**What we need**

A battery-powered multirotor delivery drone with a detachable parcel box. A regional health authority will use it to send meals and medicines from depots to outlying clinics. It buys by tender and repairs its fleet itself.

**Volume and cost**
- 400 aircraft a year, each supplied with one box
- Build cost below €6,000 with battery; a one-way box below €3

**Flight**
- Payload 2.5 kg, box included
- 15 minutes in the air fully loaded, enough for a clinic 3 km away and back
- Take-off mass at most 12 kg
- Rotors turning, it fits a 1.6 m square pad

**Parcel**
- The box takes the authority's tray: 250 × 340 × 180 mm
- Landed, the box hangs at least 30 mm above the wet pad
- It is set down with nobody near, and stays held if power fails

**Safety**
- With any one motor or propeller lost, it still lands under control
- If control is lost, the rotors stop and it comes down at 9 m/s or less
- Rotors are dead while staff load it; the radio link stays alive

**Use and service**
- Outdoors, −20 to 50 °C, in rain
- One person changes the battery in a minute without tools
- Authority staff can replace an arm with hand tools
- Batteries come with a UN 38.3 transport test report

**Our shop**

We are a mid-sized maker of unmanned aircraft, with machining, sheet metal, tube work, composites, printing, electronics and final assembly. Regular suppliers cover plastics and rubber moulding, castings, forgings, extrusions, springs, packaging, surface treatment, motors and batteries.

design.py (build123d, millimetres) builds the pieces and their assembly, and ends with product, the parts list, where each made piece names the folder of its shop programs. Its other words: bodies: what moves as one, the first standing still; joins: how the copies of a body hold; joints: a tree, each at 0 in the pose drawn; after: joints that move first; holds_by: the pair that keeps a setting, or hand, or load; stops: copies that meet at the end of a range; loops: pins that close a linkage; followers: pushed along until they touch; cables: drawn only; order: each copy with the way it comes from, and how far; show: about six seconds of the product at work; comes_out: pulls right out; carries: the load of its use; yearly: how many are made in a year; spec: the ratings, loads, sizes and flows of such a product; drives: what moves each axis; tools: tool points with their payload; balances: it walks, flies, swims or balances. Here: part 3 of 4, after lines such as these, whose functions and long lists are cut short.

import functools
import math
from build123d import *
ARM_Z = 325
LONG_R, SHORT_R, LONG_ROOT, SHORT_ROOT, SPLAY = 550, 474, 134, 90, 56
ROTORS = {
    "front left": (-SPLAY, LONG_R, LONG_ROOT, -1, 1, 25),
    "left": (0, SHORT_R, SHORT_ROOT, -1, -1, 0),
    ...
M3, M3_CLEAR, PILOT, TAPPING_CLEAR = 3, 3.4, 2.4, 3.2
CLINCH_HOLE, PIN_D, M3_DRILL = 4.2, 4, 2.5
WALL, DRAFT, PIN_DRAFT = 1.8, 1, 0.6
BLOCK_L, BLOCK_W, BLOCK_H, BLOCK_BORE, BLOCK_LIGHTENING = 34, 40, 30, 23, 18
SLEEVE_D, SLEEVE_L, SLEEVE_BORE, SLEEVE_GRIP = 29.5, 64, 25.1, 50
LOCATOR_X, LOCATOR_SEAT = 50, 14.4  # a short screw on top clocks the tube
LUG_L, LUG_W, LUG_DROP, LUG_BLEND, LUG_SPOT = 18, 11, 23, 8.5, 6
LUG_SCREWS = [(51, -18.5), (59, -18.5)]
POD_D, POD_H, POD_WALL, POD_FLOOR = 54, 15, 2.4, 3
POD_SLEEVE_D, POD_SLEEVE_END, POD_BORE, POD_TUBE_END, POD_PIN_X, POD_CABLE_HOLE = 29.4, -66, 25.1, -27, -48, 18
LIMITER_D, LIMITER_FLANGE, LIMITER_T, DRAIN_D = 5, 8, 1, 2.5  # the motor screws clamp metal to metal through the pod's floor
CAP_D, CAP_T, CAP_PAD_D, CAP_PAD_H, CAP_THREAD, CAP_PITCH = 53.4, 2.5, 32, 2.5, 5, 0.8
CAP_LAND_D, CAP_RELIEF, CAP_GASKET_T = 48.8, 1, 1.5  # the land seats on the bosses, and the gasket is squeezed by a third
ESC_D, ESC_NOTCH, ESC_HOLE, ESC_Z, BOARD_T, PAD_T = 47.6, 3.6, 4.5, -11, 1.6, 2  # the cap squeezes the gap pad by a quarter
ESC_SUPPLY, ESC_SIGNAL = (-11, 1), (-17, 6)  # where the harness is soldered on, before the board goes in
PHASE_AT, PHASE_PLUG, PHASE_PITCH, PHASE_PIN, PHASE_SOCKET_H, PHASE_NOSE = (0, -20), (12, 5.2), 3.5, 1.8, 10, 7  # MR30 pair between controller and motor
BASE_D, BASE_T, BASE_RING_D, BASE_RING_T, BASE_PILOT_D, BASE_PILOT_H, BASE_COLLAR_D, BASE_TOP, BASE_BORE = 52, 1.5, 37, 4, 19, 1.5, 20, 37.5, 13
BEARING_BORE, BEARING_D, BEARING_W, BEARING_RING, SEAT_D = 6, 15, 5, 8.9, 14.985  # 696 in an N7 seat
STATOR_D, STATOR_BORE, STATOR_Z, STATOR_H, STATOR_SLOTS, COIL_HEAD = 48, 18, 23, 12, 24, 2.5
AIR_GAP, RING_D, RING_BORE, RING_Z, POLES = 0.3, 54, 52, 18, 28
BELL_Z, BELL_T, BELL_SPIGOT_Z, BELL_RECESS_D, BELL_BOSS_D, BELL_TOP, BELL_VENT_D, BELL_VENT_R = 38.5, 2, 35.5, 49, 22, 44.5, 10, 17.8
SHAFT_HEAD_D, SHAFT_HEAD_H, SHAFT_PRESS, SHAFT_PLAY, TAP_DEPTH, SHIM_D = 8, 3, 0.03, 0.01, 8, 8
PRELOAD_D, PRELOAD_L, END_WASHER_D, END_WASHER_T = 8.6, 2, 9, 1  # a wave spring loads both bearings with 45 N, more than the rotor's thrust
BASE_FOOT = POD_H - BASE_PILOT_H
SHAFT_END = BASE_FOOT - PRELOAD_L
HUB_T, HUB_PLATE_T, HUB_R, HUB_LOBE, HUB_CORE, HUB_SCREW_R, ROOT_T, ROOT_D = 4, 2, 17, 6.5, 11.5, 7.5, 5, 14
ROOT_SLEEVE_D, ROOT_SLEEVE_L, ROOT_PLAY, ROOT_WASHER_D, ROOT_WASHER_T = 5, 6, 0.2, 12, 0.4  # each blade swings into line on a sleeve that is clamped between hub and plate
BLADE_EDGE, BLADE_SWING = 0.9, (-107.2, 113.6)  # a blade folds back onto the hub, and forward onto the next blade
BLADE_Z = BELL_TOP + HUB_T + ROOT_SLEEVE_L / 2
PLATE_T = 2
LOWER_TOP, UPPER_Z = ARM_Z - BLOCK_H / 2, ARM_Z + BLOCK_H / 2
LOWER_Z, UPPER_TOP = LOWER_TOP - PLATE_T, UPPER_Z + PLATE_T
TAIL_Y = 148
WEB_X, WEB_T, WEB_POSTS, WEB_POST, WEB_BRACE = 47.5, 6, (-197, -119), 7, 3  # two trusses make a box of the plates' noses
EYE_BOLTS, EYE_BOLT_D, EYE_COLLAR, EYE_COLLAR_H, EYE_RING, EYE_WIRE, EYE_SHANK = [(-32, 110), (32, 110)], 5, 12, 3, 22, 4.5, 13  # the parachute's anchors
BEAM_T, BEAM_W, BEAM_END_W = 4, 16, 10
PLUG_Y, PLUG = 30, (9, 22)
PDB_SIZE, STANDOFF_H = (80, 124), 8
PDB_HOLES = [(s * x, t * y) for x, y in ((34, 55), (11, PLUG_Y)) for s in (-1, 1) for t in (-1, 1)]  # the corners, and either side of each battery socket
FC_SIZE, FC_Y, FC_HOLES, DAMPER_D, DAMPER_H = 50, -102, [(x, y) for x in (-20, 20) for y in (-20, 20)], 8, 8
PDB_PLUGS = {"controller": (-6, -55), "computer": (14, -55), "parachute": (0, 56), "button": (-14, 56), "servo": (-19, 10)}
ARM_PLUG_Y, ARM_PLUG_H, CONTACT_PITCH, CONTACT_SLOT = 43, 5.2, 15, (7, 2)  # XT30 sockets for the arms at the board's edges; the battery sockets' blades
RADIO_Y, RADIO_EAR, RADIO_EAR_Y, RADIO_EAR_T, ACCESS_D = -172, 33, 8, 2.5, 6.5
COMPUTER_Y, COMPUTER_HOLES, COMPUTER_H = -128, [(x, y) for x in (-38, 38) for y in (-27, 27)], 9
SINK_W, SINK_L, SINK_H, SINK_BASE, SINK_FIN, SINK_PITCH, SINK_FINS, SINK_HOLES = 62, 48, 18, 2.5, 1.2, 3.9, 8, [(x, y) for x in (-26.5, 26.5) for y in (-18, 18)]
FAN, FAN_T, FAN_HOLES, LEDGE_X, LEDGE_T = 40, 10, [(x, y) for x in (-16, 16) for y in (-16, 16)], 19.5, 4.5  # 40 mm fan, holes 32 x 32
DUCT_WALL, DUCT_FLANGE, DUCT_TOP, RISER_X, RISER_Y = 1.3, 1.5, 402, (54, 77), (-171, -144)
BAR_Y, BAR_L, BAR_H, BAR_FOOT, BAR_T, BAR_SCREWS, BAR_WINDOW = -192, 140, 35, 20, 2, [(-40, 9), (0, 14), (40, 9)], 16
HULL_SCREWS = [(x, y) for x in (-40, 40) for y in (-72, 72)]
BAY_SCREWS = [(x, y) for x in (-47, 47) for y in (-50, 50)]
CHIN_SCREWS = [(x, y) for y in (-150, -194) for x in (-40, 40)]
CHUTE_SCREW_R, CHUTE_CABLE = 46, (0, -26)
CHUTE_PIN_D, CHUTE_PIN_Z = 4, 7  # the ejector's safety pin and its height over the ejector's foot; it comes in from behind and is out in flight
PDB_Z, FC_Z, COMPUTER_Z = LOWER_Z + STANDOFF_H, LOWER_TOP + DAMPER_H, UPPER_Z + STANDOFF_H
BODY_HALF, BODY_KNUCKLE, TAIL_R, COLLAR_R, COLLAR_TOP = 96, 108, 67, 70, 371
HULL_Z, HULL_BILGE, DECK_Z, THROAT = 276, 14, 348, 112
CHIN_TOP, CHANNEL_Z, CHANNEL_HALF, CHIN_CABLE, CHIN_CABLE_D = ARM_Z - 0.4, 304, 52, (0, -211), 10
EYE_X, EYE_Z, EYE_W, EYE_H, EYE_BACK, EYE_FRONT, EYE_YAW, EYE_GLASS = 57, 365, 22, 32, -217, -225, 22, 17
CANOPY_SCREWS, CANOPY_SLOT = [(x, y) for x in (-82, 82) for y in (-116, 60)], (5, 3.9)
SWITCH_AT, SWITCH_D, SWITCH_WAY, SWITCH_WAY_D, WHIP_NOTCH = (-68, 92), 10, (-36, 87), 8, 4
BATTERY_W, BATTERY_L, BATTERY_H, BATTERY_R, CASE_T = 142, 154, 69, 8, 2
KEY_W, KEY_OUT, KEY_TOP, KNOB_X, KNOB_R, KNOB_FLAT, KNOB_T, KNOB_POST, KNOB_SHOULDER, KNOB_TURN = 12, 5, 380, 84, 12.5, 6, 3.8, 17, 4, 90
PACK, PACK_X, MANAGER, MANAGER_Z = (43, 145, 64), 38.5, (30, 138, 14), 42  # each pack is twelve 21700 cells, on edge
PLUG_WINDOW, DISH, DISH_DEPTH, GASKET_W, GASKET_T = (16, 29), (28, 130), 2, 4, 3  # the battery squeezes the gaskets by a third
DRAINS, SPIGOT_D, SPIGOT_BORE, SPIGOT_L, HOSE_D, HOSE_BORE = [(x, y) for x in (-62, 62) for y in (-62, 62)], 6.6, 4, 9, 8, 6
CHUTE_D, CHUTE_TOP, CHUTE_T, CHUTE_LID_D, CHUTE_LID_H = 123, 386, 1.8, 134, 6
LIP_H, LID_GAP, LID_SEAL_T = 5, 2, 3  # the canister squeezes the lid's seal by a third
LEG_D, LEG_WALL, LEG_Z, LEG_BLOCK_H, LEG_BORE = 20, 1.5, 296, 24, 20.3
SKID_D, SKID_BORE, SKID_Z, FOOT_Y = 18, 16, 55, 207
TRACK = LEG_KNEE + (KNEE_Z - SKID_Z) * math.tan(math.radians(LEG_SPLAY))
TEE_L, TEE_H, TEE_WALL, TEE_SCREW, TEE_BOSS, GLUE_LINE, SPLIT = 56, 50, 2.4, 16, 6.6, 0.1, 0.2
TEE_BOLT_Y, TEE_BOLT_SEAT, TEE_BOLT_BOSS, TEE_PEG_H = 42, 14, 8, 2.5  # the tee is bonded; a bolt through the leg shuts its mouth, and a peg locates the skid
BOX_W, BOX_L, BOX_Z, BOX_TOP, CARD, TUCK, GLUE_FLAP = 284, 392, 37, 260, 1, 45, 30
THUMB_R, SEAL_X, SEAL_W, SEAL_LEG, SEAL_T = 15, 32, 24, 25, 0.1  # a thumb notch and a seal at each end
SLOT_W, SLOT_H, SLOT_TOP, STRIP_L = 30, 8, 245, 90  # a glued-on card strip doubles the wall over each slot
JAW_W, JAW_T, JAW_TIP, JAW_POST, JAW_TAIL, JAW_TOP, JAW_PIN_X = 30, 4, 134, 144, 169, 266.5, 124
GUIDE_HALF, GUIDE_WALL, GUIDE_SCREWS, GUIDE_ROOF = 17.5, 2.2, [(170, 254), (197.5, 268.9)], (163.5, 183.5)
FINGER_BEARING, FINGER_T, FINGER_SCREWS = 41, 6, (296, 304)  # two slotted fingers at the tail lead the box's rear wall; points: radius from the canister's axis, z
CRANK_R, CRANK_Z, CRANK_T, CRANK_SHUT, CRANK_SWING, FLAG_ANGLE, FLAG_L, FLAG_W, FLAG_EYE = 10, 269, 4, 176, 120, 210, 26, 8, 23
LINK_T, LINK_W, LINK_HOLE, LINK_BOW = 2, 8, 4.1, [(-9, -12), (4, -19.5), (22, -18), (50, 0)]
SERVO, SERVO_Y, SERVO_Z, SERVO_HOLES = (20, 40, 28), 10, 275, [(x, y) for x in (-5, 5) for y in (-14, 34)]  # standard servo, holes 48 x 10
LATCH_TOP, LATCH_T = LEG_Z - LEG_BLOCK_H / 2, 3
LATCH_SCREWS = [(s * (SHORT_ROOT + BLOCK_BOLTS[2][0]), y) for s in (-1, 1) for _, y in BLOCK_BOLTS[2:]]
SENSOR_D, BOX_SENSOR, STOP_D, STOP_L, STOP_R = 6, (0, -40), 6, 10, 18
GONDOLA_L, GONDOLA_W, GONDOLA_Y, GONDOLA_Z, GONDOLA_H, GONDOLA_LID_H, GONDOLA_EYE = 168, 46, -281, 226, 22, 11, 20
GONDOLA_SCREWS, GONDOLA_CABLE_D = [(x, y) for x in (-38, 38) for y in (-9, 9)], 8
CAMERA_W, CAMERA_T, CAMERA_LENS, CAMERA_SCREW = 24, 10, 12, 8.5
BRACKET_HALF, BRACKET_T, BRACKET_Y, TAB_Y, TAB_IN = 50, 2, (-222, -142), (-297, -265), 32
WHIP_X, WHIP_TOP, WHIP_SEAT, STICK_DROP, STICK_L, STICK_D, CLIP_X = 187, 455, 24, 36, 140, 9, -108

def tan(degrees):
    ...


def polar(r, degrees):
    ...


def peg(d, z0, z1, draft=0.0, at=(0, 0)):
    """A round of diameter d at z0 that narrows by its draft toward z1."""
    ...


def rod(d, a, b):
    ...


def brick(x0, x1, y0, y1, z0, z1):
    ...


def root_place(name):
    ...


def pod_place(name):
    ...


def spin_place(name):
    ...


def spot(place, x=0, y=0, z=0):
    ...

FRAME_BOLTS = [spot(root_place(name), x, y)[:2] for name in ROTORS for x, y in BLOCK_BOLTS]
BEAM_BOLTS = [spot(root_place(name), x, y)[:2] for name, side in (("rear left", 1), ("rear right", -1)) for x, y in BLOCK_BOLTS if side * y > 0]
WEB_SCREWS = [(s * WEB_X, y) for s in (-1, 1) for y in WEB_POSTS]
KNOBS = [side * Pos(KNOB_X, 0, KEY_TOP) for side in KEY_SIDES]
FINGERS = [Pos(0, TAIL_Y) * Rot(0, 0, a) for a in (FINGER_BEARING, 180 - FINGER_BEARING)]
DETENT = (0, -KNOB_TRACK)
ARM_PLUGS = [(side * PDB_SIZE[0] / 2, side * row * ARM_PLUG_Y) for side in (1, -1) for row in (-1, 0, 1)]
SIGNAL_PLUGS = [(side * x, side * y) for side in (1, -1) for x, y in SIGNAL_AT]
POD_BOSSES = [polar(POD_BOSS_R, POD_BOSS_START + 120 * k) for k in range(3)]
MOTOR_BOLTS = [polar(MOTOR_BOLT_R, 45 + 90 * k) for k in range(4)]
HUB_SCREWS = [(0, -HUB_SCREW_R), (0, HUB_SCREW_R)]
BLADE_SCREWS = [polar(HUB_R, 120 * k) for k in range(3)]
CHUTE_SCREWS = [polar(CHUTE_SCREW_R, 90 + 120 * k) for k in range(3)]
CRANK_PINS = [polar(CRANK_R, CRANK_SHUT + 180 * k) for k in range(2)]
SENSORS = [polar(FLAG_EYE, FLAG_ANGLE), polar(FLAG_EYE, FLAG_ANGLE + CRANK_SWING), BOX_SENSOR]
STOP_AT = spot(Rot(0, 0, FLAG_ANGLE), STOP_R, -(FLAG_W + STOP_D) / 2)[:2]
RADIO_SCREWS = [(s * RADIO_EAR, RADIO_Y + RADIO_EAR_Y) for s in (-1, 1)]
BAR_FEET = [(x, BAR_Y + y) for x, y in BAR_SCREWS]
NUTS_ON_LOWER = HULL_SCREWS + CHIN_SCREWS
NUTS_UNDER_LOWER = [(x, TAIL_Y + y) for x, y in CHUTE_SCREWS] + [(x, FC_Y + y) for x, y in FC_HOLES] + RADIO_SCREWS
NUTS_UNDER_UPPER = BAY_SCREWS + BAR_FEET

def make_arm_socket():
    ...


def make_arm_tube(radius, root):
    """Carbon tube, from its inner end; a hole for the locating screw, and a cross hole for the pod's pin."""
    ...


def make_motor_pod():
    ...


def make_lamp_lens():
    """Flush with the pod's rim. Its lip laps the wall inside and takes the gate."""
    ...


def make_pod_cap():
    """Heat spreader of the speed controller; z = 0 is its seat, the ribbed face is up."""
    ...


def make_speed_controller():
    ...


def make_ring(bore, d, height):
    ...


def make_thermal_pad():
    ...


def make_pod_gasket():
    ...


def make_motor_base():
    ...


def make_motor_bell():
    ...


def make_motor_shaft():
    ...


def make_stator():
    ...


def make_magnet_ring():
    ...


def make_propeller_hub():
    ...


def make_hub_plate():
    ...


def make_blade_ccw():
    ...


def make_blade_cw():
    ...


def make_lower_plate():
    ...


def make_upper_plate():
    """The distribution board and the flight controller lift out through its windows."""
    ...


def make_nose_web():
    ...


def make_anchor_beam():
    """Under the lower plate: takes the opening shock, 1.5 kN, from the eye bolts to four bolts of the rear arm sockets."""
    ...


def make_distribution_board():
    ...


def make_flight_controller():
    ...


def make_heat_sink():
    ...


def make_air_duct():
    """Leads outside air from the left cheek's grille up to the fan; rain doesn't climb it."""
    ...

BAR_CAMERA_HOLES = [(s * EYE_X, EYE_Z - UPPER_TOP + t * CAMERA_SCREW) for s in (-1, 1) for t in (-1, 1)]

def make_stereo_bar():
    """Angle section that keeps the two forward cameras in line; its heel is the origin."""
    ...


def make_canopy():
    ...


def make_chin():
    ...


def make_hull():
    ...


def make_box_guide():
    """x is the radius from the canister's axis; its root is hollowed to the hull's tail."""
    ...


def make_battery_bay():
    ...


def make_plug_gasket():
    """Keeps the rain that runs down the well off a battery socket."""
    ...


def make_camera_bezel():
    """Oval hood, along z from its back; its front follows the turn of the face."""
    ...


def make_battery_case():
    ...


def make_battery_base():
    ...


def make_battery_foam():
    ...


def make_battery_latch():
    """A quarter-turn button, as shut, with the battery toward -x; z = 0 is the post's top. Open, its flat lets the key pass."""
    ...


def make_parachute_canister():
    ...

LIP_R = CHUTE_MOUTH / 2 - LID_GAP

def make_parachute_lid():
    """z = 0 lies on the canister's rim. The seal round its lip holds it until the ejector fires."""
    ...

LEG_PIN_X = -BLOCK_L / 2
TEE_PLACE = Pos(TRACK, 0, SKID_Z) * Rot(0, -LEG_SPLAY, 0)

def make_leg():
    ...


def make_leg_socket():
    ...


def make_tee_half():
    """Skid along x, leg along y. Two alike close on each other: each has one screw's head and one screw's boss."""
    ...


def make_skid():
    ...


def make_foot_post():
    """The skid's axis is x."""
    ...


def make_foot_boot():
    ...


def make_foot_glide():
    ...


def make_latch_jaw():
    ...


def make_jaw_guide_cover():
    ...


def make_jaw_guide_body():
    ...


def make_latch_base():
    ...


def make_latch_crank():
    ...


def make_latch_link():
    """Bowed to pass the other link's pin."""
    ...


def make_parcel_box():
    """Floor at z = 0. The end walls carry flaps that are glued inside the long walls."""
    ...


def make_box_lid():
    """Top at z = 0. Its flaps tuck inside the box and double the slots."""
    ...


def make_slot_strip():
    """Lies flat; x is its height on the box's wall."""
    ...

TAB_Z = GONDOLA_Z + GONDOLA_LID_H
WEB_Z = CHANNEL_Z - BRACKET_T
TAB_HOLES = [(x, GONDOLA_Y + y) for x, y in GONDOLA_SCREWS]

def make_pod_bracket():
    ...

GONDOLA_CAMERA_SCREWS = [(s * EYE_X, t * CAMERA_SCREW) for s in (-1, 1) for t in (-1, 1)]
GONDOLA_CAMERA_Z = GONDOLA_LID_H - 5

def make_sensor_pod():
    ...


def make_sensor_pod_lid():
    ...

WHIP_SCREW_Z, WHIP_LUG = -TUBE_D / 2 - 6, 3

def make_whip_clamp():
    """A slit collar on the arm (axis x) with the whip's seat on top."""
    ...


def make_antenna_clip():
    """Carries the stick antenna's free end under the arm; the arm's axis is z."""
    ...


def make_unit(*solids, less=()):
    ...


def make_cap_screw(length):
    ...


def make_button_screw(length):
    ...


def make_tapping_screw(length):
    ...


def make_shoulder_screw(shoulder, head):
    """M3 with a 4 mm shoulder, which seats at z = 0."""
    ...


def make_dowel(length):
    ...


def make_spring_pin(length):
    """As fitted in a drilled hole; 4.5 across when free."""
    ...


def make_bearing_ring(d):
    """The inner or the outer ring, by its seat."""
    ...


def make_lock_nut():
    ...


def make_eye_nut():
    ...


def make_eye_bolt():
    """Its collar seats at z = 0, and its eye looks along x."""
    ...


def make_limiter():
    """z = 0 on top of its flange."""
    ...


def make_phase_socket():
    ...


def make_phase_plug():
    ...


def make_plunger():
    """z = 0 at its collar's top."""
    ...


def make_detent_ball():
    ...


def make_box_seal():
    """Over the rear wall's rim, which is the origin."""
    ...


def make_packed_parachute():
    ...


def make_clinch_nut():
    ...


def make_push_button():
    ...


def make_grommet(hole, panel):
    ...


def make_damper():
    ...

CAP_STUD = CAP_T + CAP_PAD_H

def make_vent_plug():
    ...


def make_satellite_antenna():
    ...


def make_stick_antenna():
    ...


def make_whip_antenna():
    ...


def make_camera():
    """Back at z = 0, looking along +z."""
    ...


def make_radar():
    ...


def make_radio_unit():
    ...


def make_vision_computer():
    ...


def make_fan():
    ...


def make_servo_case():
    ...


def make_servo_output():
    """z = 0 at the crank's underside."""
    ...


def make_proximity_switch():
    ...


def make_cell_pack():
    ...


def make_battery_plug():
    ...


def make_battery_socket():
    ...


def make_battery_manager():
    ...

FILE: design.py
def make_ejector():
    arms = [brick(0, CHUTE_SCREW_R + 6, -7, 7, 0, 2).rotate(Axis.Z, 90 + 120 * k) for k in range(3)]
    pin_way = rod(CHUTE_PIN_D + 0.2, (0, 8, CHUTE_PIN_Z), (0, 24, CHUTE_PIN_Z))
    return make_unit(peg(44, 0, 16), *arms, less=[pin_way, *[peg(M3_CLEAR, 0, 2, at=at) for at in CHUTE_SCREWS]])


# ================================================================ where things stand
FLIP = Rot(180, 0, 0)
FORWARD = Rot(90, 0, 0)
SIDES = [Rot(0, 0, 0), Rot(0, 0, 180)]
ROOTS, PODS, SPINS = ([place(name) for name in ROTORS] for place in (root_place, pod_place, spin_place))
CAPS = [pod * Pos(0, 0, -POD_H) * Rot(0, 180, 0) for pod in PODS]
SHORT_ARMS, LONG_ARMS, VENTED = (1, 4), (0, 2, 3, 5), (0, 3, 5)
SENSES = [row[4] for row in ROTORS.values()]
TUBE_AT = Pos(SLEEVE_L - SLEEVE_GRIP, 0, 0)
BLADES = [[spin * Rot(0, 0, 120 * j) * Pos(HUB_R, 0, BLADE_Z) * Rot(0 if row[3] > 0 else 180, 0, 0) for j in range(3)] for spin, row in zip(SPINS, ROTORS.values())]
TEES = [side * TEE_PLACE * Plane((0, 0, 0), x_dir=(0, 1, 0), z_dir=(1, 0, 0)).location for side in SIDES]
FEET = [side * Pos(TRACK, s * FOOT_Y, 0) * Rot(0, 0, -90 * s) for side in SIDES for s in (-1, 1)]
BEZELS = [Pos(s * EYE_X, EYE_BACK, EYE_Z) * FORWARD * Rot(0, 0, 0 if s > 0 else 180) for s in (-1, 1)]
GONDOLA = Pos(0, GONDOLA_Y, GONDOLA_Z)
WHIP = Pos(-WHIP_X, 0, ARM_Z)
LATCH_Z, LINK_Z, SINK_Z = LATCH_TOP - LATCH_T, JAW_TOP + 0.25, COMPUTER_Z + COMPUTER_H
FRAME_NUTS = [at for at in FRAME_BOLTS if abs(at[1]) > BLOCK_W and at not in BEAM_BOLTS]
HUB_TOP, FAN_TOP, HOSE_Z = BELL_TOP + HUB_T, SINK_Z + SINK_H + FAN_T, HULL_Z + WALL + 3
HOSE_L = DECK_Z - DISH_DEPTH - WALL - 1 - HOSE_Z
WEBS = [Plane((s * WEB_X - WEB_T / 2, sum(WEB_POSTS) / 2, ARM_Z), x_dir=(0, 1, 0), z_dir=(1, 0, 0)).location for s in (-1, 1)]
EYES = [Pos(x, y, LOWER_TOP) * Rot(0, 0, math.degrees(math.atan2(y - TAIL_Y, x))) for x, y in EYE_BOLTS]
FINGER_SEATS = [finger * Pos(TAIL_R - WALL - 0.15 - (ARM_Z - z) * tan(2), 0, z) * Rot(0, -90, 0) for finger in FINGERS for z in FINGER_SCREWS]
TEE_BOLTS = [place * Pos(0, TEE_BOLT_Y) for place in TEES]
BOARD_SCREWS = [*[(x, y, PDB_Z + BOARD_T) for x, y in PDB_HOLES], *[(x, FC_Y + y, FC_Z + BOARD_T) for x, y in FC_HOLES], *[(x, y, LOWER_TOP + RADIO_EAR_T) for x, y in RADIO_SCREWS],
                *[(x, COMPUTER_Y + y, COMPUTER_Z + BOARD_T) for x, y in COMPUTER_HOLES], *[(x, COMPUTER_Y + y, SINK_Z + SINK_BASE) for x, y in SINK_HOLES]]

if __name__ == "__main__":
    socket, pod, lens, cap, controller, pad = make_arm_socket(), make_motor_pod(), make_lamp_lens(), make_pod_cap(), make_speed_controller(), make_thermal_pad()
    base, bell, shaft, stator, magnets = make_motor_base(), make_motor_bell(), make_motor_shaft(), make_stator(), make_magnet_ring()
    pod_gasket, limiter, phase_socket, phase_plug = make_pod_gasket(), make_limiter(), make_phase_socket(), make_phase_plug()
    preload, end_washer = make_ring(BEARING_BORE + 0.4, PRELOAD_D, PRELOAD_L), make_ring(3.2, END_WASHER_D, END_WASHER_T)
    root_sleeve, root_washer = make_ring(3.2, ROOT_SLEEVE_D, ROOT_SLEEVE_L), make_ring(ROOT_SLEEVE_D + 0.2, ROOT_WASHER_D, ROOT_WASHER_T)
    web, finger, eye_bolt, eye_nut, hose = make_nose_web(), make_box_guide(), make_eye_bolt(), make_eye_nut(), make_ring(HOSE_BORE, HOSE_D, HOSE_L)
    plunger, ball, seal, strip = make_plunger(), make_detent_ball(), make_box_seal(), make_slot_strip()
    hub, hub_plate, blade_ccw, blade_cw = make_propeller_hub(), make_hub_plate(), make_blade_ccw(), make_blade_cw()
    long_tube, short_tube = make_arm_tube(LONG_R, LONG_ROOT), make_arm_tube(SHORT_R, SHORT_ROOT)
    leg, leg_socket, tee, skid, post, boot, glide = make_leg(), make_leg_socket(), make_tee_half(), make_skid(), make_foot_post(), make_foot_boot(), make_foot_glide()
    jaw, link, guide_cover, guide_body_half, knob, bezel = make_latch_jaw(), make_latch_link(), make_jaw_guide_cover(), make_jaw_guide_body(), make_battery_latch(), make_camera_bezel()
    inner_ring, outer_ring = make_bearing_ring(BEARING_BORE), make_bearing_ring(BEARING_D)
    washer, shim, insert, standoff = make_ring(3.2, 7, 0.5), make_ring(BEARING_BORE + 0.1, SHIM_D, 1), make_unit(peg(4, -4, 0), less=[peg(M3, -4, 0)]), make_ring(M3, CLINCH_HOLE, STANDOFF_H)
    button4, button6, button8, button10, button12, button16 = (make_button_screw(length) for length in (4, 6, 8, 10, 12, 16))
    cap12, cap35, cap40 = make_cap_screw(12), make_cap_screw(35), make_cap_screw(40)
    tap9, tap25 = make_tapping_screw(9.5), make_tapping_screw(25)
    dowel, pin24 = make_dowel(30), make_spring_pin(LEG_BLOCK_H)
    nut, clinch, link_pin, knob_pin = make_lock_nut(), make_clinch_nut(), make_shoulder_screw(LINK_T + 0.5, 7), make_shoulder_screw(KNOB_SHOULDER, 9)
    camera, vent, gnss, damper, switch, pack, foam = make_camera(), make_vent_plug(), make_satellite_antenna(), make_damper(), make_proximity_switch(), make_cell_pack(), make_battery_foam()
    gasket, plug, battery_socket, eye_glass, pod_glass = make_plug_gasket(), make_battery_plug(), make_battery_socket(), make_unit(peg(EYE_GLASS, 0, 1.5)), make_unit(peg(GONDOLA_EYE + 4, 0, 1))
    assembly = Compound(children=[
        Pos(0, 0, LOWER_Z) * make_lower_plate(),  # Lower plate-1
        Pos(0, 0, UPPER_Z) * make_upper_plate(),  # Upper plate-1
        Pos(*SWITCH_WAY, UPPER_Z) * make_grommet(SWITCH_WAY_D, PLATE_T),  # Plate grommet-1
        *[root * socket for root in ROOTS],  # Arm socket
        *[Pos(x, y, UPPER_TOP) * cap40 for x, y in FRAME_BOLTS],  # Frame bolt with thread lock
        *[Pos(x, y, LOWER_Z) * FLIP * nut for x, y in FRAME_NUTS],  # Frame nut
        *[place * web for place in WEBS],  # Nose web
        *[Pos(x, y, LOWER_Z) * FLIP * button8 for x, y in WEB_SCREWS],  # Web screw with thread lock
        *[Pos(x, y, UPPER_TOP) * button8 for x, y in WEB_SCREWS],  # Web screw with thread lock
        Pos(0, 0, LOWER_Z - BEAM_T) * make_anchor_beam(),  # Anchor beam-1
        *[place * eye_bolt for place in EYES],  # Eye bolt
        *[Pos(x, y, LOWER_Z - BEAM_T) * FLIP * eye_nut for x, y in EYE_BOLTS],  # Eye nut
        *[Pos(x, y, LOWER_TOP) * clinch for x, y in NUTS_ON_LOWER],  # Clinch nut
        *[Pos(x, y, LOWER_Z) * FLIP * clinch for x, y in NUTS_UNDER_LOWER],  # Clinch nut
        *[Pos(x, y, UPPER_Z) * FLIP * clinch for x, y in NUTS_UNDER_UPPER],  # Clinch nut
        *[Pos(x, y, LOWER_Z) * standoff for x, y in PDB_HOLES],  # Standoff
        *[Pos(x, COMPUTER_Y + y, UPPER_Z) * standoff for x, y in COMPUTER_HOLES],  # Standoff
        *[ROOTS[k] * TUBE_AT * long_tube for k in LONG_ARMS],  # Long arm tube
        *[ROOTS[k] * TUBE_AT * short_tube for k in SHORT_ARMS],  # Short arm tube
        *[root * Pos(x, LUG_W / 2, z) * Rot(-90, 0, 0) * cap12 for root in ROOTS for x, z in LUG_SCREWS],  # Clamp screw with thread lock
        *[root * Pos(LOCATOR_X, 0, LOCATOR_SEAT) * button4 for root in ROOTS],  # Locating screw with thread lock
        *[place * Pos(POD_PIN_X, 0, -15) * dowel for place in PODS],  # Pod pin
        *[place * pod for place in PODS],  # Motor pod
        *[place * lens for place in PODS],  # Lamp lens
        *[place * Pos(0, 0, ESC_Z) * controller for place in PODS],  # Speed controller
        *[place * Pos(*PHASE_AT, ESC_Z + BOARD_T) * phase_socket for place in PODS],  # Phase socket
        *[place * Pos(*PHASE_AT) * phase_plug for place in PODS],  # Phase plug
        *[place * Pos(0, 0, ESC_Z - PAD_T) * pad for place in PODS],  # Thermal pad
        *[place * cap for place in CAPS],  # Pod cap
        *[place * Pos(0, 0, CAP_RELIEF - CAP_GASKET_T) * pod_gasket for place in CAPS],  # Pod gasket
        *[place * Pos(0, 0, POD_H - CAP_RELIEF) * pod_gasket for place in PODS],  # Pod gasket
        *[place * Pos(x, y, CAP_T) * tap9 for place in CAPS for x, y in POD_BOSSES],  # Pod screw
        *[CAPS[k] * Pos(0, 0, CAP_T) * vent for k in VENTED],  # Vent plug
        *[CAPS[k] * Pos(0, 0, CAP_T) * gnss for k in SHORT_ARMS],  # Satellite antenna
        CAPS[2] * Pos(0, 0, CAP_T) * make_stick_antenna(),  # Stick antenna-1
        PODS[2] * Pos(CLIP_X, 0, 0) * Plane((0, 0, 0), x_dir=(0, -1, 0), z_dir=(-1, 0, 0)).location * make_antenna_clip(),  # Antenna clip-1
        WHIP * make_whip_clamp(),  # Whip clamp-1
        WHIP * Pos(0, WHIP_LUG, WHIP_SCREW_Z) * Rot(-90, 0, 0) * tap9,  # Whip clamp screw-1
        WHIP * Pos(0, 0, WHIP_SEAT) * make_unit(peg(6, -8, 0), less=[peg(5, -8, 0)]),  # Whip insert-1
        WHIP * Pos(0, 0, WHIP_SEAT) * make_whip_antenna(),  # Whip antenna-1
        *[place * base for place in PODS],  # Motor base
        *[place * Pos(x, y, POD_H - POD_FLOOR) * limiter for place in PODS for x, y in MOTOR_BOLTS],  # Compression limiter
        *[place * Pos(x, y, POD_H - POD_FLOOR - LIMITER_T) * FLIP * button8 for place in PODS for x, y in MOTOR_BOLTS],  # Motor screw with thread lock
        *[place * Pos(0, 0, STATOR_Z) * stator for place in PODS],  # Motor stator
        *[place * Pos(0, 0, z) * outer_ring for place in PODS for z in (BASE_FOOT, BASE_TOP - BEARING_W)],  # Bearing outer ring
        *[place * Pos(0, 0, z) * inner_ring for place in PODS for z in (BASE_FOOT, BASE_TOP - BEARING_W)],  # Bearing inner ring
        *[place * Pos(0, 0, SHAFT_END) * preload for place in PODS],  # Bearing wave spring
        *[place * Pos(0, 0, BASE_TOP) * shim for place in PODS],  # Shim ring
        *[place * shaft for place in PODS],  # Motor shaft
        *[place * Pos(0, 0, SHAFT_END) * FLIP * end_washer for place in PODS],  # Shaft washer
        *[place * Pos(0, 0, SHAFT_END - END_WASHER_T) * FLIP * button6 for place in PODS],  # Shaft screw with thread lock
        *[place * bell for place in SPINS],  # Motor bell
        *[place * Pos(0, 0, RING_Z) * magnets for place in SPINS],  # Motor rotor
        *[place * Pos(0, 0, BELL_TOP) * hub for place in SPINS],  # Propeller hub
        *[place * Pos(x, y, HUB_TOP) * button10 for place in SPINS for x, y in HUB_SCREWS],  # Hub screw with thread lock
        *[place * Pos(x, y, HUB_TOP) * root_sleeve for place in SPINS for x, y in BLADE_SCREWS],  # Root sleeve
        *[place * Pos(x, y, HUB_TOP + z) * root_washer for place in SPINS for z in (0, ROOT_SLEEVE_L - ROOT_WASHER_T) for x, y in BLADE_SCREWS],  # Root washer
        *[place * blade_ccw for places, sense in zip(BLADES, SENSES) if sense > 0 for place in places],  # Propeller blade CCW
        *[place * blade_cw for places, sense in zip(BLADES, SENSES) if sense < 0 for place in places],  # Propeller blade CW
        *[place * Pos(0, 0, HUB_TOP + ROOT_SLEEVE_L) * hub_plate for place in SPINS],  # Hub plate
        *[place * Pos(x, y, HUB_TOP + ROOT_SLEEVE_L + HUB_PLATE_T) * cap12 for place in SPINS for x, y in BLADE_SCREWS],  # Root screw with thread lock
        Pos(0, 0, PDB_Z) * make_distribution_board(),  # Distribution board-1
        *[Pos(0, s * PLUG_Y, PDB_Z + BOARD_T) * battery_socket for s in (-1, 1)],  # Battery socket
        *[Pos(x, FC_Y + y, LOWER_TOP) * damper for x, y in FC_HOLES],  # Damper
        Pos(0, FC_Y, FC_Z) * make_flight_controller(),  # Flight controller-1
        Pos(0, RADIO_Y, LOWER_TOP) * make_radio_unit(),  # Radio unit-1
        Pos(0, COMPUTER_Y, COMPUTER_Z) * make_vision_computer(),  # Vision computer-1
        Pos(0, COMPUTER_Y, SINK_Z) * make_heat_sink(),  # Heat sink-1
        Pos(0, COMPUTER_Y, SINK_Z + SINK_H) * make_fan(),  # Fan-1
        make_air_duct(),  # Air duct-1
        *[Pos(x, COMPUTER_Y + y, FAN_TOP + DUCT_FLANGE) * button16 for x, y in FAN_HOLES],  # Fan screw with nylon patch
        *[Pos(*at) * button6 for at in BOARD_SCREWS],  # Board screw with thread lock
        Pos(0, BAR_Y, UPPER_TOP) * make_stereo_bar(),  # Stereo bar-1
        *[Pos(x, y, UPPER_TOP + BAR_T) * button6 for x, y in BAR_FEET],  # Bar screw with thread lock
        *[Pos(s * EYE_X, BAR_Y, EYE_Z) * FORWARD * camera for s in (-1, 1)],  # Camera
        *[GONDOLA * Pos(s * EYE_X, 0, GONDOLA_CAMERA_Z) * FLIP * camera for s in (-1, 1)],  # Camera
        *[Pos(x, BAR_Y + BAR_T, UPPER_TOP + z) * Rot(-90, 0, 0) * button6 for x, z in BAR_CAMERA_HOLES],  # Camera screw with thread lock
        make_hull(),  # Hull-1
        *[place * finger for place in FINGERS],  # Box guide
        *[place * tap9 for place in FINGER_SEATS],  # Box guide screw
        *[Pos(x, y, LOWER_Z - WALL) * FLIP * button6 for x, y in HULL_SCREWS],  # Shell screw with nylon patch
        make_battery_bay(),  # Battery bay-1
        *[Pos(x, y, UPPER_TOP + WALL) * button6 for x, y in BAY_SCREWS],  # Shell screw with nylon patch
        *[Pos(0, s * PLUG_Y, DECK_Z - DISH_DEPTH) * gasket for s in (-1, 1)],  # Plug gasket
        *[Pos(x, y, HOSE_Z) * hose for x, y in DRAINS],  # Drain hose
        make_canopy(),  # Canopy-1
        *[Pos(x, y, DECK_Z - WALL) * FLIP * tap9 for x, y in CANOPY_SCREWS],  # Canopy screw
        *[place * bezel for place in BEZELS],  # Camera bezel
        *[place * Pos(0, 0, 2) * eye_glass for place in BEZELS],  # Camera window
        Pos(*SWITCH_AT, COLLAR_TOP + 1) * make_push_button(),  # Arming button-1
        make_chin(),  # Chin-1
        make_pod_bracket(),  # Pod bracket-1
        Pos(*CHIN_CABLE, WEB_Z) * make_grommet(CHIN_CABLE_D, BRACKET_T + WALL),  # Grommet-1
        Pos(0, 0, WEB_Z) * make_radar(),  # Radar-1
        *[Pos(x, y, WEB_Z) * FLIP * button10 for x, y in CHIN_SCREWS[:2]],  # Bracket screw with nylon patch
        *[Pos(x, y, WEB_Z - 2) * FLIP * button12 for x, y in CHIN_SCREWS[2:]],  # Radar screw with nylon patch
        GONDOLA * make_sensor_pod(),  # Sensor pod-1
        GONDOLA * make_sensor_pod_lid(),  # Sensor pod lid-1
        GONDOLA * Pos(0, 0, GONDOLA_LID_H) * FLIP * make_grommet(GONDOLA_CABLE_D, CASE_T),  # Lid grommet-1
        *[GONDOLA * Pos(s * EYE_X, 0, CASE_T - GONDOLA_H) * pod_glass for s in (-1, 1)],  # Sensor window
        *[GONDOLA * Pos(x, y, GONDOLA_LID_H) * button10 for x, y in GONDOLA_CAMERA_SCREWS],  # Lid screw with nylon patch
        *[Pos(x, y, TAB_Z + BRACKET_T) * tap25 for x, y in TAB_HOLES],  # Sensor pod screw
        Pos(0, TAIL_Y, LOWER_TOP) * make_parachute_canister(),  # Parachute canister-1
        Pos(0, TAIL_Y, LOWER_TOP + CHUTE_T) * make_ejector(),  # Parachute ejector-1
        *[Pos(x, TAIL_Y + y, LOWER_TOP + CHUTE_T + 2) * button8 for x, y in CHUTE_SCREWS],  # Parachute screw with nylon patch
        Pos(0, TAIL_Y, LOWER_TOP + CHUTE_T + 16) * make_packed_parachute(),  # Parachute-1
        Pos(0, TAIL_Y, CHUTE_TOP) * make_parachute_lid(),  # Parachute lid-1
        Pos(0, TAIL_Y, CHUTE_TOP - LIP_H) * make_ring(2 * LIP_R, 2 * (LIP_R + LID_SEAL_T), LIP_H),  # Lid seal-1
        Pos(0, 0, DECK_Z) * make_battery_base(),  # Battery base-1
        Pos(0, 0, DECK_Z) * make_battery_case(),  # Battery case-1
        *[Pos(s * PACK_X, 0, DECK_Z + CASE_T) * pack for s in (-1, 1)],  # Battery pack
        *[Pos(s * PACK_X, 0, DECK_Z + CASE_T + PACK[2]) * foam for s in (-1, 1)],  # Battery foam
        *[Pos(0, s * PLUG_Y, DECK_Z) * plug for s in (-1, 1)],  # Battery plug
        Pos(0, 0, DECK_Z + MANAGER_Z) * make_battery_manager(),  # Battery manager-1
        *[place * insert for place in KNOBS],  # Latch insert
        *[place * knob for place in KNOBS],  # Battery latch
        *[place * Pos(*DETENT) * plunger for place in KNOBS],  # Spring plunger
        *[place * Pos(*DETENT) * ball for place in KNOBS],  # Detent ball
        *[place * knob_pin for place in KNOBS],  # Latch pivot with nylon patch
        *[side * Pos(SHORT_ROOT, 0, LEG_Z) * leg_socket for side in SIDES],  # Leg socket
        *[side * leg for side in SIDES],  # Leg
        *[side * Pos(SHORT_ROOT + LEG_PIN_X, 0, LATCH_TOP) * pin24 for side in SIDES],  # Leg pin
        *[side * TEE_PLACE * skid for side in SIDES],  # Skid
        *[place * Rot(0, turn, 0) * tee for place in TEES for turn in (0, 180)],  # Tee half
        *[place * Rot(0, turn, 0) * Pos(-TEE_SCREW, TEE_SCREW, 3) * tap9 for place in TEES for turn in (0, 180)],  # Tee screw
        *[place * Rot(0, turn, 0) * Pos(0, 0, TEE_BOLT_SEAT) * washer for place in TEE_BOLTS for turn in (0, 180)],  # Tee washer
        *[place * Pos(0, 0, TEE_BOLT_SEAT + 0.5) * cap35 for place in TEE_BOLTS],  # Tee bolt
        *[place * FLIP * Pos(0, 0, TEE_BOLT_SEAT + 0.5) * nut for place in TEE_BOLTS],  # Tee nut
        *[place * Pos(0, 0, SKID_Z) * post for place in FEET],  # Foot post
        *[place * boot for place in FEET],  # Foot boot
        *[place * glide for place in FEET],  # Foot glide
        Pos(0, 0, LATCH_Z) * make_latch_base(),  # Latch base-1
        *[Pos(x, y, LATCH_Z) * FLIP * button8 for x, y in LATCH_SCREWS],  # Latch base screw with thread lock
        Pos(0, 0, SERVO_Z) * make_servo_case(),  # Latch servo-1
        Pos(0, 0, CRANK_Z) * make_servo_output(),  # Servo output-1
        *[Pos(x, y, LATCH_TOP + 2.5) * button6 for x, y in SERVO_HOLES],  # Servo screw with thread lock
        *[Pos(x, y, SERVO_Z - 0.5) * switch for x, y in SENSORS[:2]],  # Crank sensor
        Pos(*BOX_SENSOR, SERVO_Z - 0.5) * switch,  # Box sensor-1
        Pos(*STOP_AT, LATCH_Z - STOP_L) * make_ring(M3, STOP_D, STOP_L),  # Stop post-1
        Pos(*STOP_AT, LATCH_TOP) * button8,  # Stop screw with thread lock-1

        Pos(0, 0, CRANK_Z) * make_latch_crank(),  # Latch crank-1
        Pos(0, 0, CRANK_Z) * FLIP * washer,  # Crank washer-1
        Pos(0, 0, CRANK_Z - 0.5) * FLIP * button6,  # Crank screw with thread lock-1
        *[side * Pos(0, 0, LINK_Z) * link for side in SIDES],  # Latch link
        *[side * Pos(*CRANK_PINS[0], CRANK_Z) * FLIP * link_pin for side in SIDES],  # Link pin with thread lock
        *[side * Pos(JAW_PIN_X, 0, JAW_TOP) * link_pin for side in SIDES],  # Link pin with thread lock
        *[side * jaw for side in SIDES],  # Latch jaw
        *[side * FORWARD * guide_cover for side in SIDES],  # Guide cover
        *[side * FORWARD * guide_body_half for side in SIDES],  # Guide body
        *[side * FORWARD * Pos(x, y, GUIDE_HALF) * tap25 for side in SIDES for x, y in GUIDE_SCREWS],  # Guide screw
        Pos(0, 0, BOX_Z) * make_parcel_box(),  # Parcel box-1
        Pos(0, 0, BOX_TOP) * make_box_lid(),  # Box lid-1
        *[side * Pos(BOX_W / 2, 0, (SLOT_TOP + BOX_TOP) / 2) * Rot(0, 90, 0) * strip for side in SIDES],  # Slot strip
        *[side * Pos(SEAL_X, BOX_L / 2, BOX_TOP) * seal for side in SIDES],  # Box seal
    ])


# ================================================================ the product
def made(name, material, finish, **more):
    return {name: {"folder": name.lower().replace(" ", "_"), "material": material, "finish": finish, **more}}


def bought(what, *names, **more):
    return {name: {"bought": what, **more} for name in names}


def thread(d, start, end, male=False, pitch=0.5):
    return {"male": male, "d": d, "pitch": pitch, "from": list(start), "to": list(end)}


def one(name, k=0):
    return f"{name}-{k + 1}"


def some(name, count, k=0, first=0):
    """The k-th set of count copies."""
    return [one(name, first + count * k + j) for j in range(count)]


def way(place, x=0, y=0, z=0):
    return [round(v, 6) for v in Vector(spot(place, x, y, z)) - place.position]


def put(copies, direction=(0, 0, 1), travel=40):
    return {"put": [copies] if isinstance(copies, str) else list(copies), "from": list(direction), "travel": travel}


def first(copy):
    return {"put": [copy]}


def cable(d, points, finish="black rubber", body="frame"):
    p = [Vector(q) for q in points]
    legs = [b - a for a, b in zip(p, p[1:])]
    ways = [legs[0], *(a / a.length ** 2 + b / b.length ** 2 for a, b in zip(legs, legs[1:])), legs[-1]]
    return {"d": d, "finish": finish, "through": [[body, list(q), list(w.normalized())] for q, w in zip(p, ways)]}


UP, DOWN = (0, 0, 1), (0, 0, -1)
AL, NYLON, BLACK, DARK, YELLOW = "aluminium 6061-T6", "PA6-GF30", "#1b1d20 plastic", "#2b2e33 plastic", "#f6bd0c plastic"
ANODISED = "#202226 anodised"
LOCKED, PATCHED = " with thread lock", " with nylon patch"  # the patch where liquid lock would craze a plastic
BARREL = [thread(SENSOR_D, (0, 0, 0), (0, 0, LATCH_TOP - SERVO_Z + 0.5), True)]
LOWER_NUTS, UPPER_NUTS = some("Clinch nut", len(NUTS_ON_LOWER + NUTS_UNDER_LOWER)), some("Clinch nut", len(NUTS_UNDER_UPPER), first=len(NUTS_ON_LOWER + NUTS_UNDER_LOWER))
STUD = [thread(CAP_THREAD, (0, 0, 0), (0, 0, -CAP_STUD), True, CAP_PITCH)]
TUBES = [one("Short arm tube", SHORT_ARMS.index(k)) if k in SHORT_ARMS else one("Long arm tube", LONG_ARMS.index(k)) for k in range(6)]
BLADE_COPIES = [some("Propeller blade CCW" if sense > 0 else "Propeller blade CW", 3, SENSES[:k].count(sense)) for k, sense in enumerate(SENSES)]
CAP_FITTINGS = ["Vent plug-1", "Satellite antenna-1", "Stick antenna-1", "Vent plug-2", "Satellite antenna-2", "Vent plug-3"]
MOTOR_GASKETS = some("Pod gasket", len(PODS), 1)
HANDS = ("left", "right")
LOWER_STANDOFFS, UPPER_STANDOFFS = some("Standoff", len(PDB_HOLES)), some("Standoff", len(COMPUTER_HOLES), first=len(PDB_HOLES))
LOWER_BOARD_SCREWS = len(PDB_HOLES + FC_HOLES + RADIO_SCREWS)


def rotor_body(k):
    singles = ("Motor bell", "Motor rotor", "Motor shaft", "Bearing wave spring", "Shim ring", "Shaft washer", "Shaft screw" + LOCKED, "Propeller hub", "Hub plate")
    return [*(one(name, k) for name in singles), *some("Bearing inner ring", 2, k), *some("Hub screw" + LOCKED, 2, k), *some("Root screw" + LOCKED, 3, k), *some("Root sleeve", 3, k), *some("Root washer", 6, k)]


def blade_stops(k):
    (name, (*_, up, sense, _)), blades = list(ROTORS.items())[k], BLADE_COPIES[k]
    return [{"joint": f"{name} blade {j + 1}", "at": at, "between": [blade, other]} for j, blade in enumerate(blades)
            for at, other in zip(BLADE_SWING, (one("Propeller hub" if up > 0 else "Hub plate", k), blades[(j + up * sense) % 3]))]


def arm_joins(k):
    pairs = [("Motor stator", "Motor base", "glue"), ("Motor rotor", "Motor bell", "glue"), ("Motor shaft", "Motor bell", "press"), ("Lamp lens", "Motor pod", "glue"), ("Pod pin", "Motor pod", "glue"),
             ("Pod gasket", "Pod cap", "glue"), ("Phase plug", "Motor base", "glue"), ("Phase socket", "Speed controller", "solder")]
    return [*([one(a, k), one(b, k), how] for a, b, how in pairs), *([ring, one("Motor base", k), "press"] for ring in some("Bearing outer ring", 2, k)), [TUBES[k], one("Motor pod", k), "glue"], [TUBES[k], one("Arm socket", k), "clamp"],
            [MOTOR_GASKETS[k], one("Motor pod", k), "glue"]]


def arm_steps(k):
    """An antenna is screwed into its cap on the bench; the coax's plug passes the board and snaps into the stud as the cap goes on."""
    out, back, inward = way(PODS[k], z=1), way(PODS[k], z=-1), way(PODS[k], x=-1)
    bearings = [[one("Bearing outer ring", 2 * k + j), one("Bearing inner ring", 2 * k + j)] for j in range(2)]
    extras = {2: [put("Antenna clip-1", inward, 330)], 4: [put("Whip clamp-1", inward, 110), put("Whip clamp screw-1", (0, 1, 0)), put("Whip insert-1"), put("Whip antenna-1")]}
    return [{"group": f"bell {k + 1}", "steps": [first(one("Motor bell", k)), put(one("Motor rotor", k), back), put(one("Motor shaft", k), out), put(one("Shim ring", k), back)]},
            {"group": f"motor {k + 1}", "steps": [first(one("Motor base", k)), put(bearings[0], back), put(bearings[1], out), put(one("Phase plug", k), back), put(one("Motor stator", k), out), put(f"@bell {k + 1}", out),
                                                   put(one("Bearing wave spring", k), back), put(one("Shaft washer", k), back), put(one("Shaft screw" + LOCKED, k), back)]},
            {"group": f"controller {k + 1}", "steps": [first(one("Speed controller", k)), put(one("Phase socket", k), out)]},
            {"group": f"cap {k + 1}", "steps": [first(one("Pod cap", k)), put(one("Pod gasket", k), out), put(CAP_FITTINGS[k], back)]},
            {"group": f"arm {k + 1}", "steps": [first(one("Motor pod", k)), put(TUBES[k], inward, 60), put(one("Pod pin", k)), put(MOTOR_GASKETS[k], out), put(f"@motor {k + 1}", out), put(some("Compression limiter", 4, k), back), put(some("Motor screw" + LOCKED, 4, k), back),
                                                 put(one("Lamp lens", k), back), put(f"@controller {k + 1}", back), put(one("Thermal pad", k), back), put(f"@cap {k + 1}", back), put(some("Pod screw", 3, k), back), *extras.get(k, [])]},
            put(f"@arm {k + 1}", way(PODS[k], x=1), 70), put(one("Locating screw" + LOCKED, k)), put(some("Clamp screw" + LOCKED, 2, k), way(ROOTS[k], y=1), 20)]


def propeller_steps(k):
    """The three blades are a set, matched to 0.02 g; the finished rotor is balanced to G 6.3, which leaves 0.4 N at the arm's first mode."""
    out = way(PODS[k], z=1)
    return [put(one("Propeller hub", k), out), put(some("Hub screw" + LOCKED, 2, k), out), put(some("Root sleeve", 3, k), out), put(some("Root washer", 3, 2 * k), out), put(BLADE_COPIES[k], out),
            put(some("Root washer", 3, 2 * k + 1), out), put(one("Hub plate", k), out), put(some("Root screw" + LOCKED, 3, k), out)]


def skid_steps(k):
    feet = [step for j in (2 * k, 2 * k + 1) for step in (put(one("Foot post", j), way(FEET[j], x=-1)), put(one("Foot boot", j), DOWN), put(one("Foot glide", j), DOWN))]
    out, back = way(TEES[k], z=1), way(TEES[k], z=-1)
    return [{"group": f"skid {k + 1}", "steps": [first(one("Skid", k)), *feet]}, put(one("Tee half", 2 * k + 1), back), put(f"@skid {k + 1}", out), put(one("Tee half", 2 * k), out), put(one("Tee screw", 2 * k), out), put(one("Tee screw", 2 * k + 1), back),
            put(one("Tee washer", 2 * k), out), put(one("Tee bolt", k), out), put(one("Tee washer", 2 * k + 1), back), put(one("Tee nut", k), back)]


def latch_steps(k):
    front, rear = way(SIDES[k], y=-1), way(SIDES[k], y=1)
    return [{"group": f"jaw {k + 1}", "steps": [first(one("Latch jaw", k)), put(one("Latch link", k)), put(one("Link pin" + LOCKED, 2 + k))]}, put(one("Guide body", k), rear),
            {"put": [f"@jaw {k + 1}"], "path": [[0, 0, 0.01], [40 * v for v in front]]}, put(one("Link pin" + LOCKED, k), DOWN), put(one("Guide cover", k), front), put(some("Guide screw", 2, k), front)]


RADIO_REAR, FC_TOP, PDB_TOP, COMPUTER_TOP, ESC_TOP = RADIO_Y + 22, FC_Z + BOARD_T, PDB_Z + BOARD_T, COMPUTER_Z + BOARD_T, ESC_Z + BOARD_T
HARNESS_Y, COAX_Y = 6, -5  # either side of the pod's pin
HARNESS_BEND_R = 13


def along_arm(k, y, z=0):
    """A lead's way from the socket's inner face to the pod; y and z are its place in the pod."""
    up = list(ROTORS.values())[k][3]
    return [*(spot(ROOTS[k], x, up * y, up * z) for x in (-BLOCK_L - 4, 8 - BLOCK_L, SLEEVE_L)), *(spot(PODS[k], x, y, z) for x in (-70, -30))]


def arm_harness(k):
    """It leaves its plug level; toward a long arm it turns through a quarter circle, inside the drain hose."""
    way_out = along_arm(k, HARNESS_Y)
    plug = Vector(*ARM_PLUGS[k], PDB_TOP + ARM_PLUG_H / 2 + 0.5)
    out, along = Vector(math.copysign(1, plug.X), 0, 0), Vector(0, math.copysign(1, plug.Y), 0)
    bend = [plug + out * x + along * (HARNESS_BEND_R - y) for y, x in (polar(HARNESS_BEND_R, a) for a in (30, 60, 90))] if k in LONG_ARMS else []
    return cable(6, [plug - out, plug, *bend, *way_out, spot(PODS[k], -19, HARNESS_Y - 1, -0.5), spot(PODS[k], *ESC_SUPPLY, ESC_TOP)])


def signal_pair(k):
    way_out = along_arm(k, HARNESS_Y - 1, -4.8)
    plug = Vector(*SIGNAL_PLUGS[k], PDB_TOP)
    return cable(1.6, [plug, plug + Vector(0, 0, 6), plug + (Vector(way_out[0]) - plug) * 0.3 + Vector(0, 0, 10), *way_out, spot(PODS[k], -21, HARNESS_Y, -5.2), spot(PODS[k], *ESC_SIGNAL, ESC_TOP)], "grey rubber")


def winding_tails(k):
    """Each is a sleeved bundle of 2 mm2, soldered into the plug before the bell goes on."""
    return [cable(3.2, [spot(PODS[k], PHASE_AT[0] + j * PHASE_PITCH, PHASE_AT[1], z) for z in (POD_H + BASE_T, STATOR_Z - COIL_HEAD)], colour) for j, colour in ((-1, "black rubber"), (0, "red rubber"), (1, "yellow rubber"))]


def pack_lead(d, side, y, colour):
    """From a pack's inner face, in one bend, up to the manager."""
    face, r, z = PACK_X - PACK[0] / 2, 17, DECK_Z + 18
    return cable(d, [*((side * (face - polar(r, a)[1]), y, z + r - polar(r, a)[0]) for a in (0, 30, 60, 90)), (side * (face - r), y, DECK_Z + MANAGER_Z)], colour, "battery")


def antenna_coax(k, start):
    return cable(1.8, [*start, *along_arm(k, COAX_Y), spot(PODS[k], -19, COAX_Y + 1.5, -1), spot(PODS[k], -11, -1, -2.5), spot(PODS[k], -3, -0.3, -3.5), spot(PODS[k], 0, 0, ESC_TOP + 1), spot(PODS[k], 0, 0, CAP_PAD_H - POD_H)])


def on_pdb(name):
    return (*PDB_PLUGS[name], PDB_TOP)


def on_fc(at, z):
    return at[0], FC_Y + at[1], z


product = {
    "name": "Six-rotor delivery drone with parcel box",
    "yearly": 400,
    "balances": True,
    "pieces": {
        **made("Lower plate", "aluminium 7075-T6", ANODISED), **made("Upper plate", "aluminium 7075-T6", ANODISED), **made("Arm socket", AL, ANODISED), **made("Leg socket", AL, ANODISED), **made("Leg", AL, ANODISED),
        **made("Motor pod", NYLON, BLACK), **made("Lamp lens", "PC", "clear"), **made("Pod cap", AL, ANODISED), **made("Thermal pad", "silicone", "grey rubber"),
        **made("Motor base", AL, ANODISED), **made("Motor bell", AL, ANODISED), **made("Motor shaft", "stainless steel 303", "stainless steel"), **made("Pod gasket", "foam", "black foam"),
        **made("Nose web", AL, ANODISED), **made("Anchor beam", "aluminium 7075-T6", ANODISED), **made("Air duct", "PA12", BLACK), **made("Box guide", "PA12", BLACK),
        **made("Propeller hub", "aluminium 7075-T6", ANODISED), **made("Hub plate", "aluminium 7075-T6", ANODISED),
        **made("Propeller blade CCW", NYLON, "#74787d plastic"), **made("Propeller blade CW", NYLON, "#74787d plastic"),
        **made("Speed controller", "FR4", "green"), **made("Distribution board", "FR4", "green"), **made("Flight controller", "FR4", "green"),
        **made("Heat sink", "aluminium 6063-T6", ANODISED), **made("Stereo bar", "aluminium 6063-T6", ANODISED),
        **made("Canopy", "ASA", YELLOW), **made("Chin", "ASA", YELLOW), **made("Hull", "PA6", DARK), **made("Battery bay", "PA6", DARK), **made("Camera bezel", "PA12", BLACK),
        **made("Pod bracket", "aluminium 5052-H32", ANODISED), **made("Sensor pod", "ASA", YELLOW), **made("Sensor pod lid", "ASA", YELLOW),
        **made("Parachute canister", "ASA", BLACK), **made("Parachute lid", "ASA", YELLOW),
        **made("Battery case", "PC-ABS V0", "#e4e6e8 plastic"), **made("Battery base", "PC-ABS V0", "#e4e6e8 plastic"), **made("Battery foam", "foam", "black foam"), **made("Plug gasket", "foam", "black foam"), **made("Battery latch", "PA12", BLACK),
        **made("Tee half", NYLON, BLACK), **made("Foot post", NYLON, BLACK), **made("Foot boot", "rubber EPDM", "black rubber"), **made("Foot glide", "stainless steel 303", "stainless steel"),
        **made("Latch base", AL, ANODISED, threads=[thread(SENSOR_D, (x, y, 0), (x, y, LATCH_T), pitch=0.5) for x, y in SENSORS]), **made("Latch crank", AL, ANODISED), **made("Latch link", AL, ANODISED), **made("Latch jaw", "aluminium 6063-T6", ANODISED),
        **made("Guide cover", "acetal (POM)", BLACK), **made("Guide body", "acetal (POM)", BLACK), **made("Whip clamp", "PA12", BLACK), **made("Antenna clip", "PA12", BLACK),
        **made("Parcel box", "card", "white card"), **made("Box lid", "card", "white card"), **made("Slot strip", "card", "white card"),
        **bought("carbon fibre tube 25 x 23 x 375, ground to h9, cut and drilled", "Long arm tube", material="carbon fibre", finish=BLACK, grams=44),
        **bought("carbon fibre tube 25 x 23 x 343, ground to h9, cut and drilled", "Short arm tube", material="carbon fibre", finish=BLACK, grams=40),
        **bought("carbon fibre tube 18 x 16 x 392, cut and drilled", "Skid", material="carbon fibre", finish=BLACK, grams=32),
        **bought("frameless brushless outrunner motor 4812, 24 slots 28 poles, 280 rpm/V, 22.2 V 600 W", "Motor stator", material="copper", finish="copper", grams=85),
        **bought("frameless brushless outrunner motor 4812, 24 slots 28 poles, 280 rpm/V, 22.2 V 600 W", "Motor rotor", material="steel", finish="blackened steel", grams=44),
        **bought("BEARING 696", "Bearing outer ring", "Bearing inner ring"), **bought("shim ring DIN 988 6 x 8 x 1", "Shim ring", material="stainless steel", finish="stainless steel", grams=0.2),
        **bought("ISO4762 M3x40", "Frame bolt" + LOCKED), **bought("ISO4762 M3x12", "Clamp screw" + LOCKED, "Root screw" + LOCKED), **bought("ISO4762 M3x35", "Tee bolt"), **bought("ISO7380 M3x4", "Locating screw" + LOCKED),
        **bought("ISO7380 M3x6", "Shell screw" + PATCHED, *(name + LOCKED for name in ("Shaft screw", "Board screw", "Bar screw", "Camera screw", "Servo screw", "Crank screw"))),
        **bought("ISO7380 M3x8", "Parachute screw" + PATCHED, *(name + LOCKED for name in ("Motor screw", "Web screw", "Latch base screw", "Stop screw"))),
        **bought("ISO7380 M3x10", "Hub screw" + LOCKED, "Lid screw" + PATCHED, "Bracket screw" + PATCHED), **bought("ISO7380 M3x12", "Radar screw" + PATCHED), **bought("ISO7380 M3x16", "Fan screw" + PATCHED),
        **bought("TAPPING 2.9x9.5", "Pod screw", "Canopy screw", "Tee screw", "Whip clamp screw", "Box guide screw"), **bought("TAPPING 2.9x25", "Sensor pod screw", "Guide screw"),
        **bought("ISO10511 M3", "Frame nut", "Tee nut"), **bought("ISO7040 M5", "Eye nut"), **bought("CLINCH M3", "Clinch nut"), **bought("STANDOFF M3x8", "Standoff"), **bought("INSERT M3x4", "Latch insert"),  # clinch parts in the hardened stainless grade that 7075 needs
        **bought("ISO2338 4x30", "Pod pin"), **bought("ISO7089 M3", "Tee washer", "Crank washer"), **bought("thick washer DIN 7349 3.2 x 9 x 1", "Shaft washer", material="stainless steel", finish="stainless steel", grams=0.4),
        **bought("spacer sleeve 5 x 3.2 x 6", "Root sleeve", material="stainless steel", finish="stainless steel", grams=0.55), **bought("PTFE washer 5.2 x 12 x 0.4", "Root washer", material="PTFE", finish="white plastic", grams=0.08),
        **bought("headed compression limiter for M3, 5 x 3", "Compression limiter", material="aluminium", finish="aluminium", grams=0.2),
        **bought("collar eye bolt M5 x 13, breaks at 6 kN", "Eye bolt", material="stainless steel", finish="stainless steel", grams=12, threads=[thread(EYE_BOLT_D, (0, 0, 0), (0, 0, -EYE_SHANK), True, 0.8)]),
        **bought("MR30 three-pole connector for a board, 500 V 30 A", "Phase socket", material="PA6 V0", finish="yellow plastic", grams=1.5),
        **bought("MR30 three-pole connector with sheath, 500 V 30 A", "Phase plug", material="PA6 V0", finish="yellow plastic", grams=2),
        **bought("silicone hose 8 x 6", "Drain hose", material="silicone", finish="grey rubber", grams=1.6),
        **bought("self-adhesive paper seal 24 x 50", "Box seal", material="paper", finish="white card", grams=0.1),
        **bought("press-in ball spring plunger 3 x 4 with collar, stroke 0.6, 2 to 3.5 N", "Spring plunger", material="stainless steel", finish="stainless steel", grams=0.15),
        **bought("press-in ball spring plunger 3 x 4 with collar, stroke 0.6, 2 to 3.5 N", "Detent ball", material="stainless steel", finish="stainless steel", grams=0.06),
        **bought("slotted spring pin ISO 8752 4 x 24", "Leg pin", material="stainless spring steel 301", finish="stainless steel", grams=1.4),
        **bought("crest-to-crest wave spring 6.4 x 8.6, free height 3.2, 45 N at 2", "Bearing wave spring", material="stainless spring steel 301", finish="stainless steel", grams=0.15),
        **bought("snap-in rubber grommet for a 10 mm hole", "Grommet", material="rubber", finish="black rubber", grams=0.3),
        **bought("snap-in rubber grommet for an 8 mm hole", "Lid grommet", "Plate grommet", material="rubber", finish="black rubber", grams=0.2),
        **bought("self-adhesive closed-cell EPDM foam strip 5 x 3", "Lid seal", material="foam", finish="black foam", grams=0.8),
        **bought("shoulder screw M3, shoulder 4 x 2.5", "Link pin" + LOCKED, material="stainless steel", finish="stainless steel", grams=1, threads=[thread(M3, (0, 0, 0), (0, 0, -4), True)]),
        **bought("shoulder screw M3, shoulder 4 x 4", "Latch pivot" + PATCHED, material="stainless steel", finish="stainless steel", grams=1.5, threads=[thread(M3, (0, 0, 0), (0, 0, -4), True)]),
        **bought("membrane vent plug M5", "Vent plug", material="PA6", finish=BLACK, grams=1, threads=STUD),
        **bought("helical GNSS RTK antenna, M5 stud with MMCX jack", "Satellite antenna", material="ASA", finish=BLACK, grams=22, threads=STUD),
        **bought("right-angle 2.4 GHz stick antenna on a swivel base, M5 stud with MMCX jack", "Stick antenna", material="ASA", finish=BLACK, grams=16, threads=STUD),
        **bought("LTE whip antenna, M5 stud", "Whip antenna", material="TPE", finish=BLACK, grams=10, threads=[thread(5, (0, 0, 0), (0, 0, -7), True, 0.8)]), **bought("INSERT M5x8", "Whip insert"),
        **bought("rubber vibration mount 8 x 8, M3 stud and thread", "Damper", material="rubber", finish="black rubber", grams=1.5, threads=[thread(M3, (0, 0, 0), (0, 0, -4), True), thread(M3, (0, 0, DAMPER_H), (0, 0, DAMPER_H - 5.5))]),
        **bought("RTK satellite receiver with LTE modem and 2.4 GHz radio, 5 V 4 W", "Radio unit", material="aluminium", finish="aluminium", grams=45),
        **bought("vision computer module on its carrier, 12 V 15 W", "Vision computer", material="aluminium", finish="aluminium", grams=70, threads=[thread(M3, (x, y, COMPUTER_H), (x, y, COMPUTER_H - 5)) for x, y in SINK_HOLES]),
        **bought("fan 40 x 10, 12 V 1 W", "Fan", material="PBT-GF30", finish=BLACK, grams=14),
        **bought("global-shutter camera module with M12 lens, 5 V 0.8 W", "Camera", material="aluminium", finish=ANODISED, grams=12, threads=[thread(M3, (0, s * CAMERA_SCREW, 0), (0, s * CAMERA_SCREW, 6)) for s in (-1, 1)]),
        **bought("coated glass window 17 x 1.5", "Camera window", material="glass", finish="#10141c plastic", grams=0.9), **bought("coated glass window 24 x 1", "Sensor window", material="glass", finish="clear", grams=1.1),
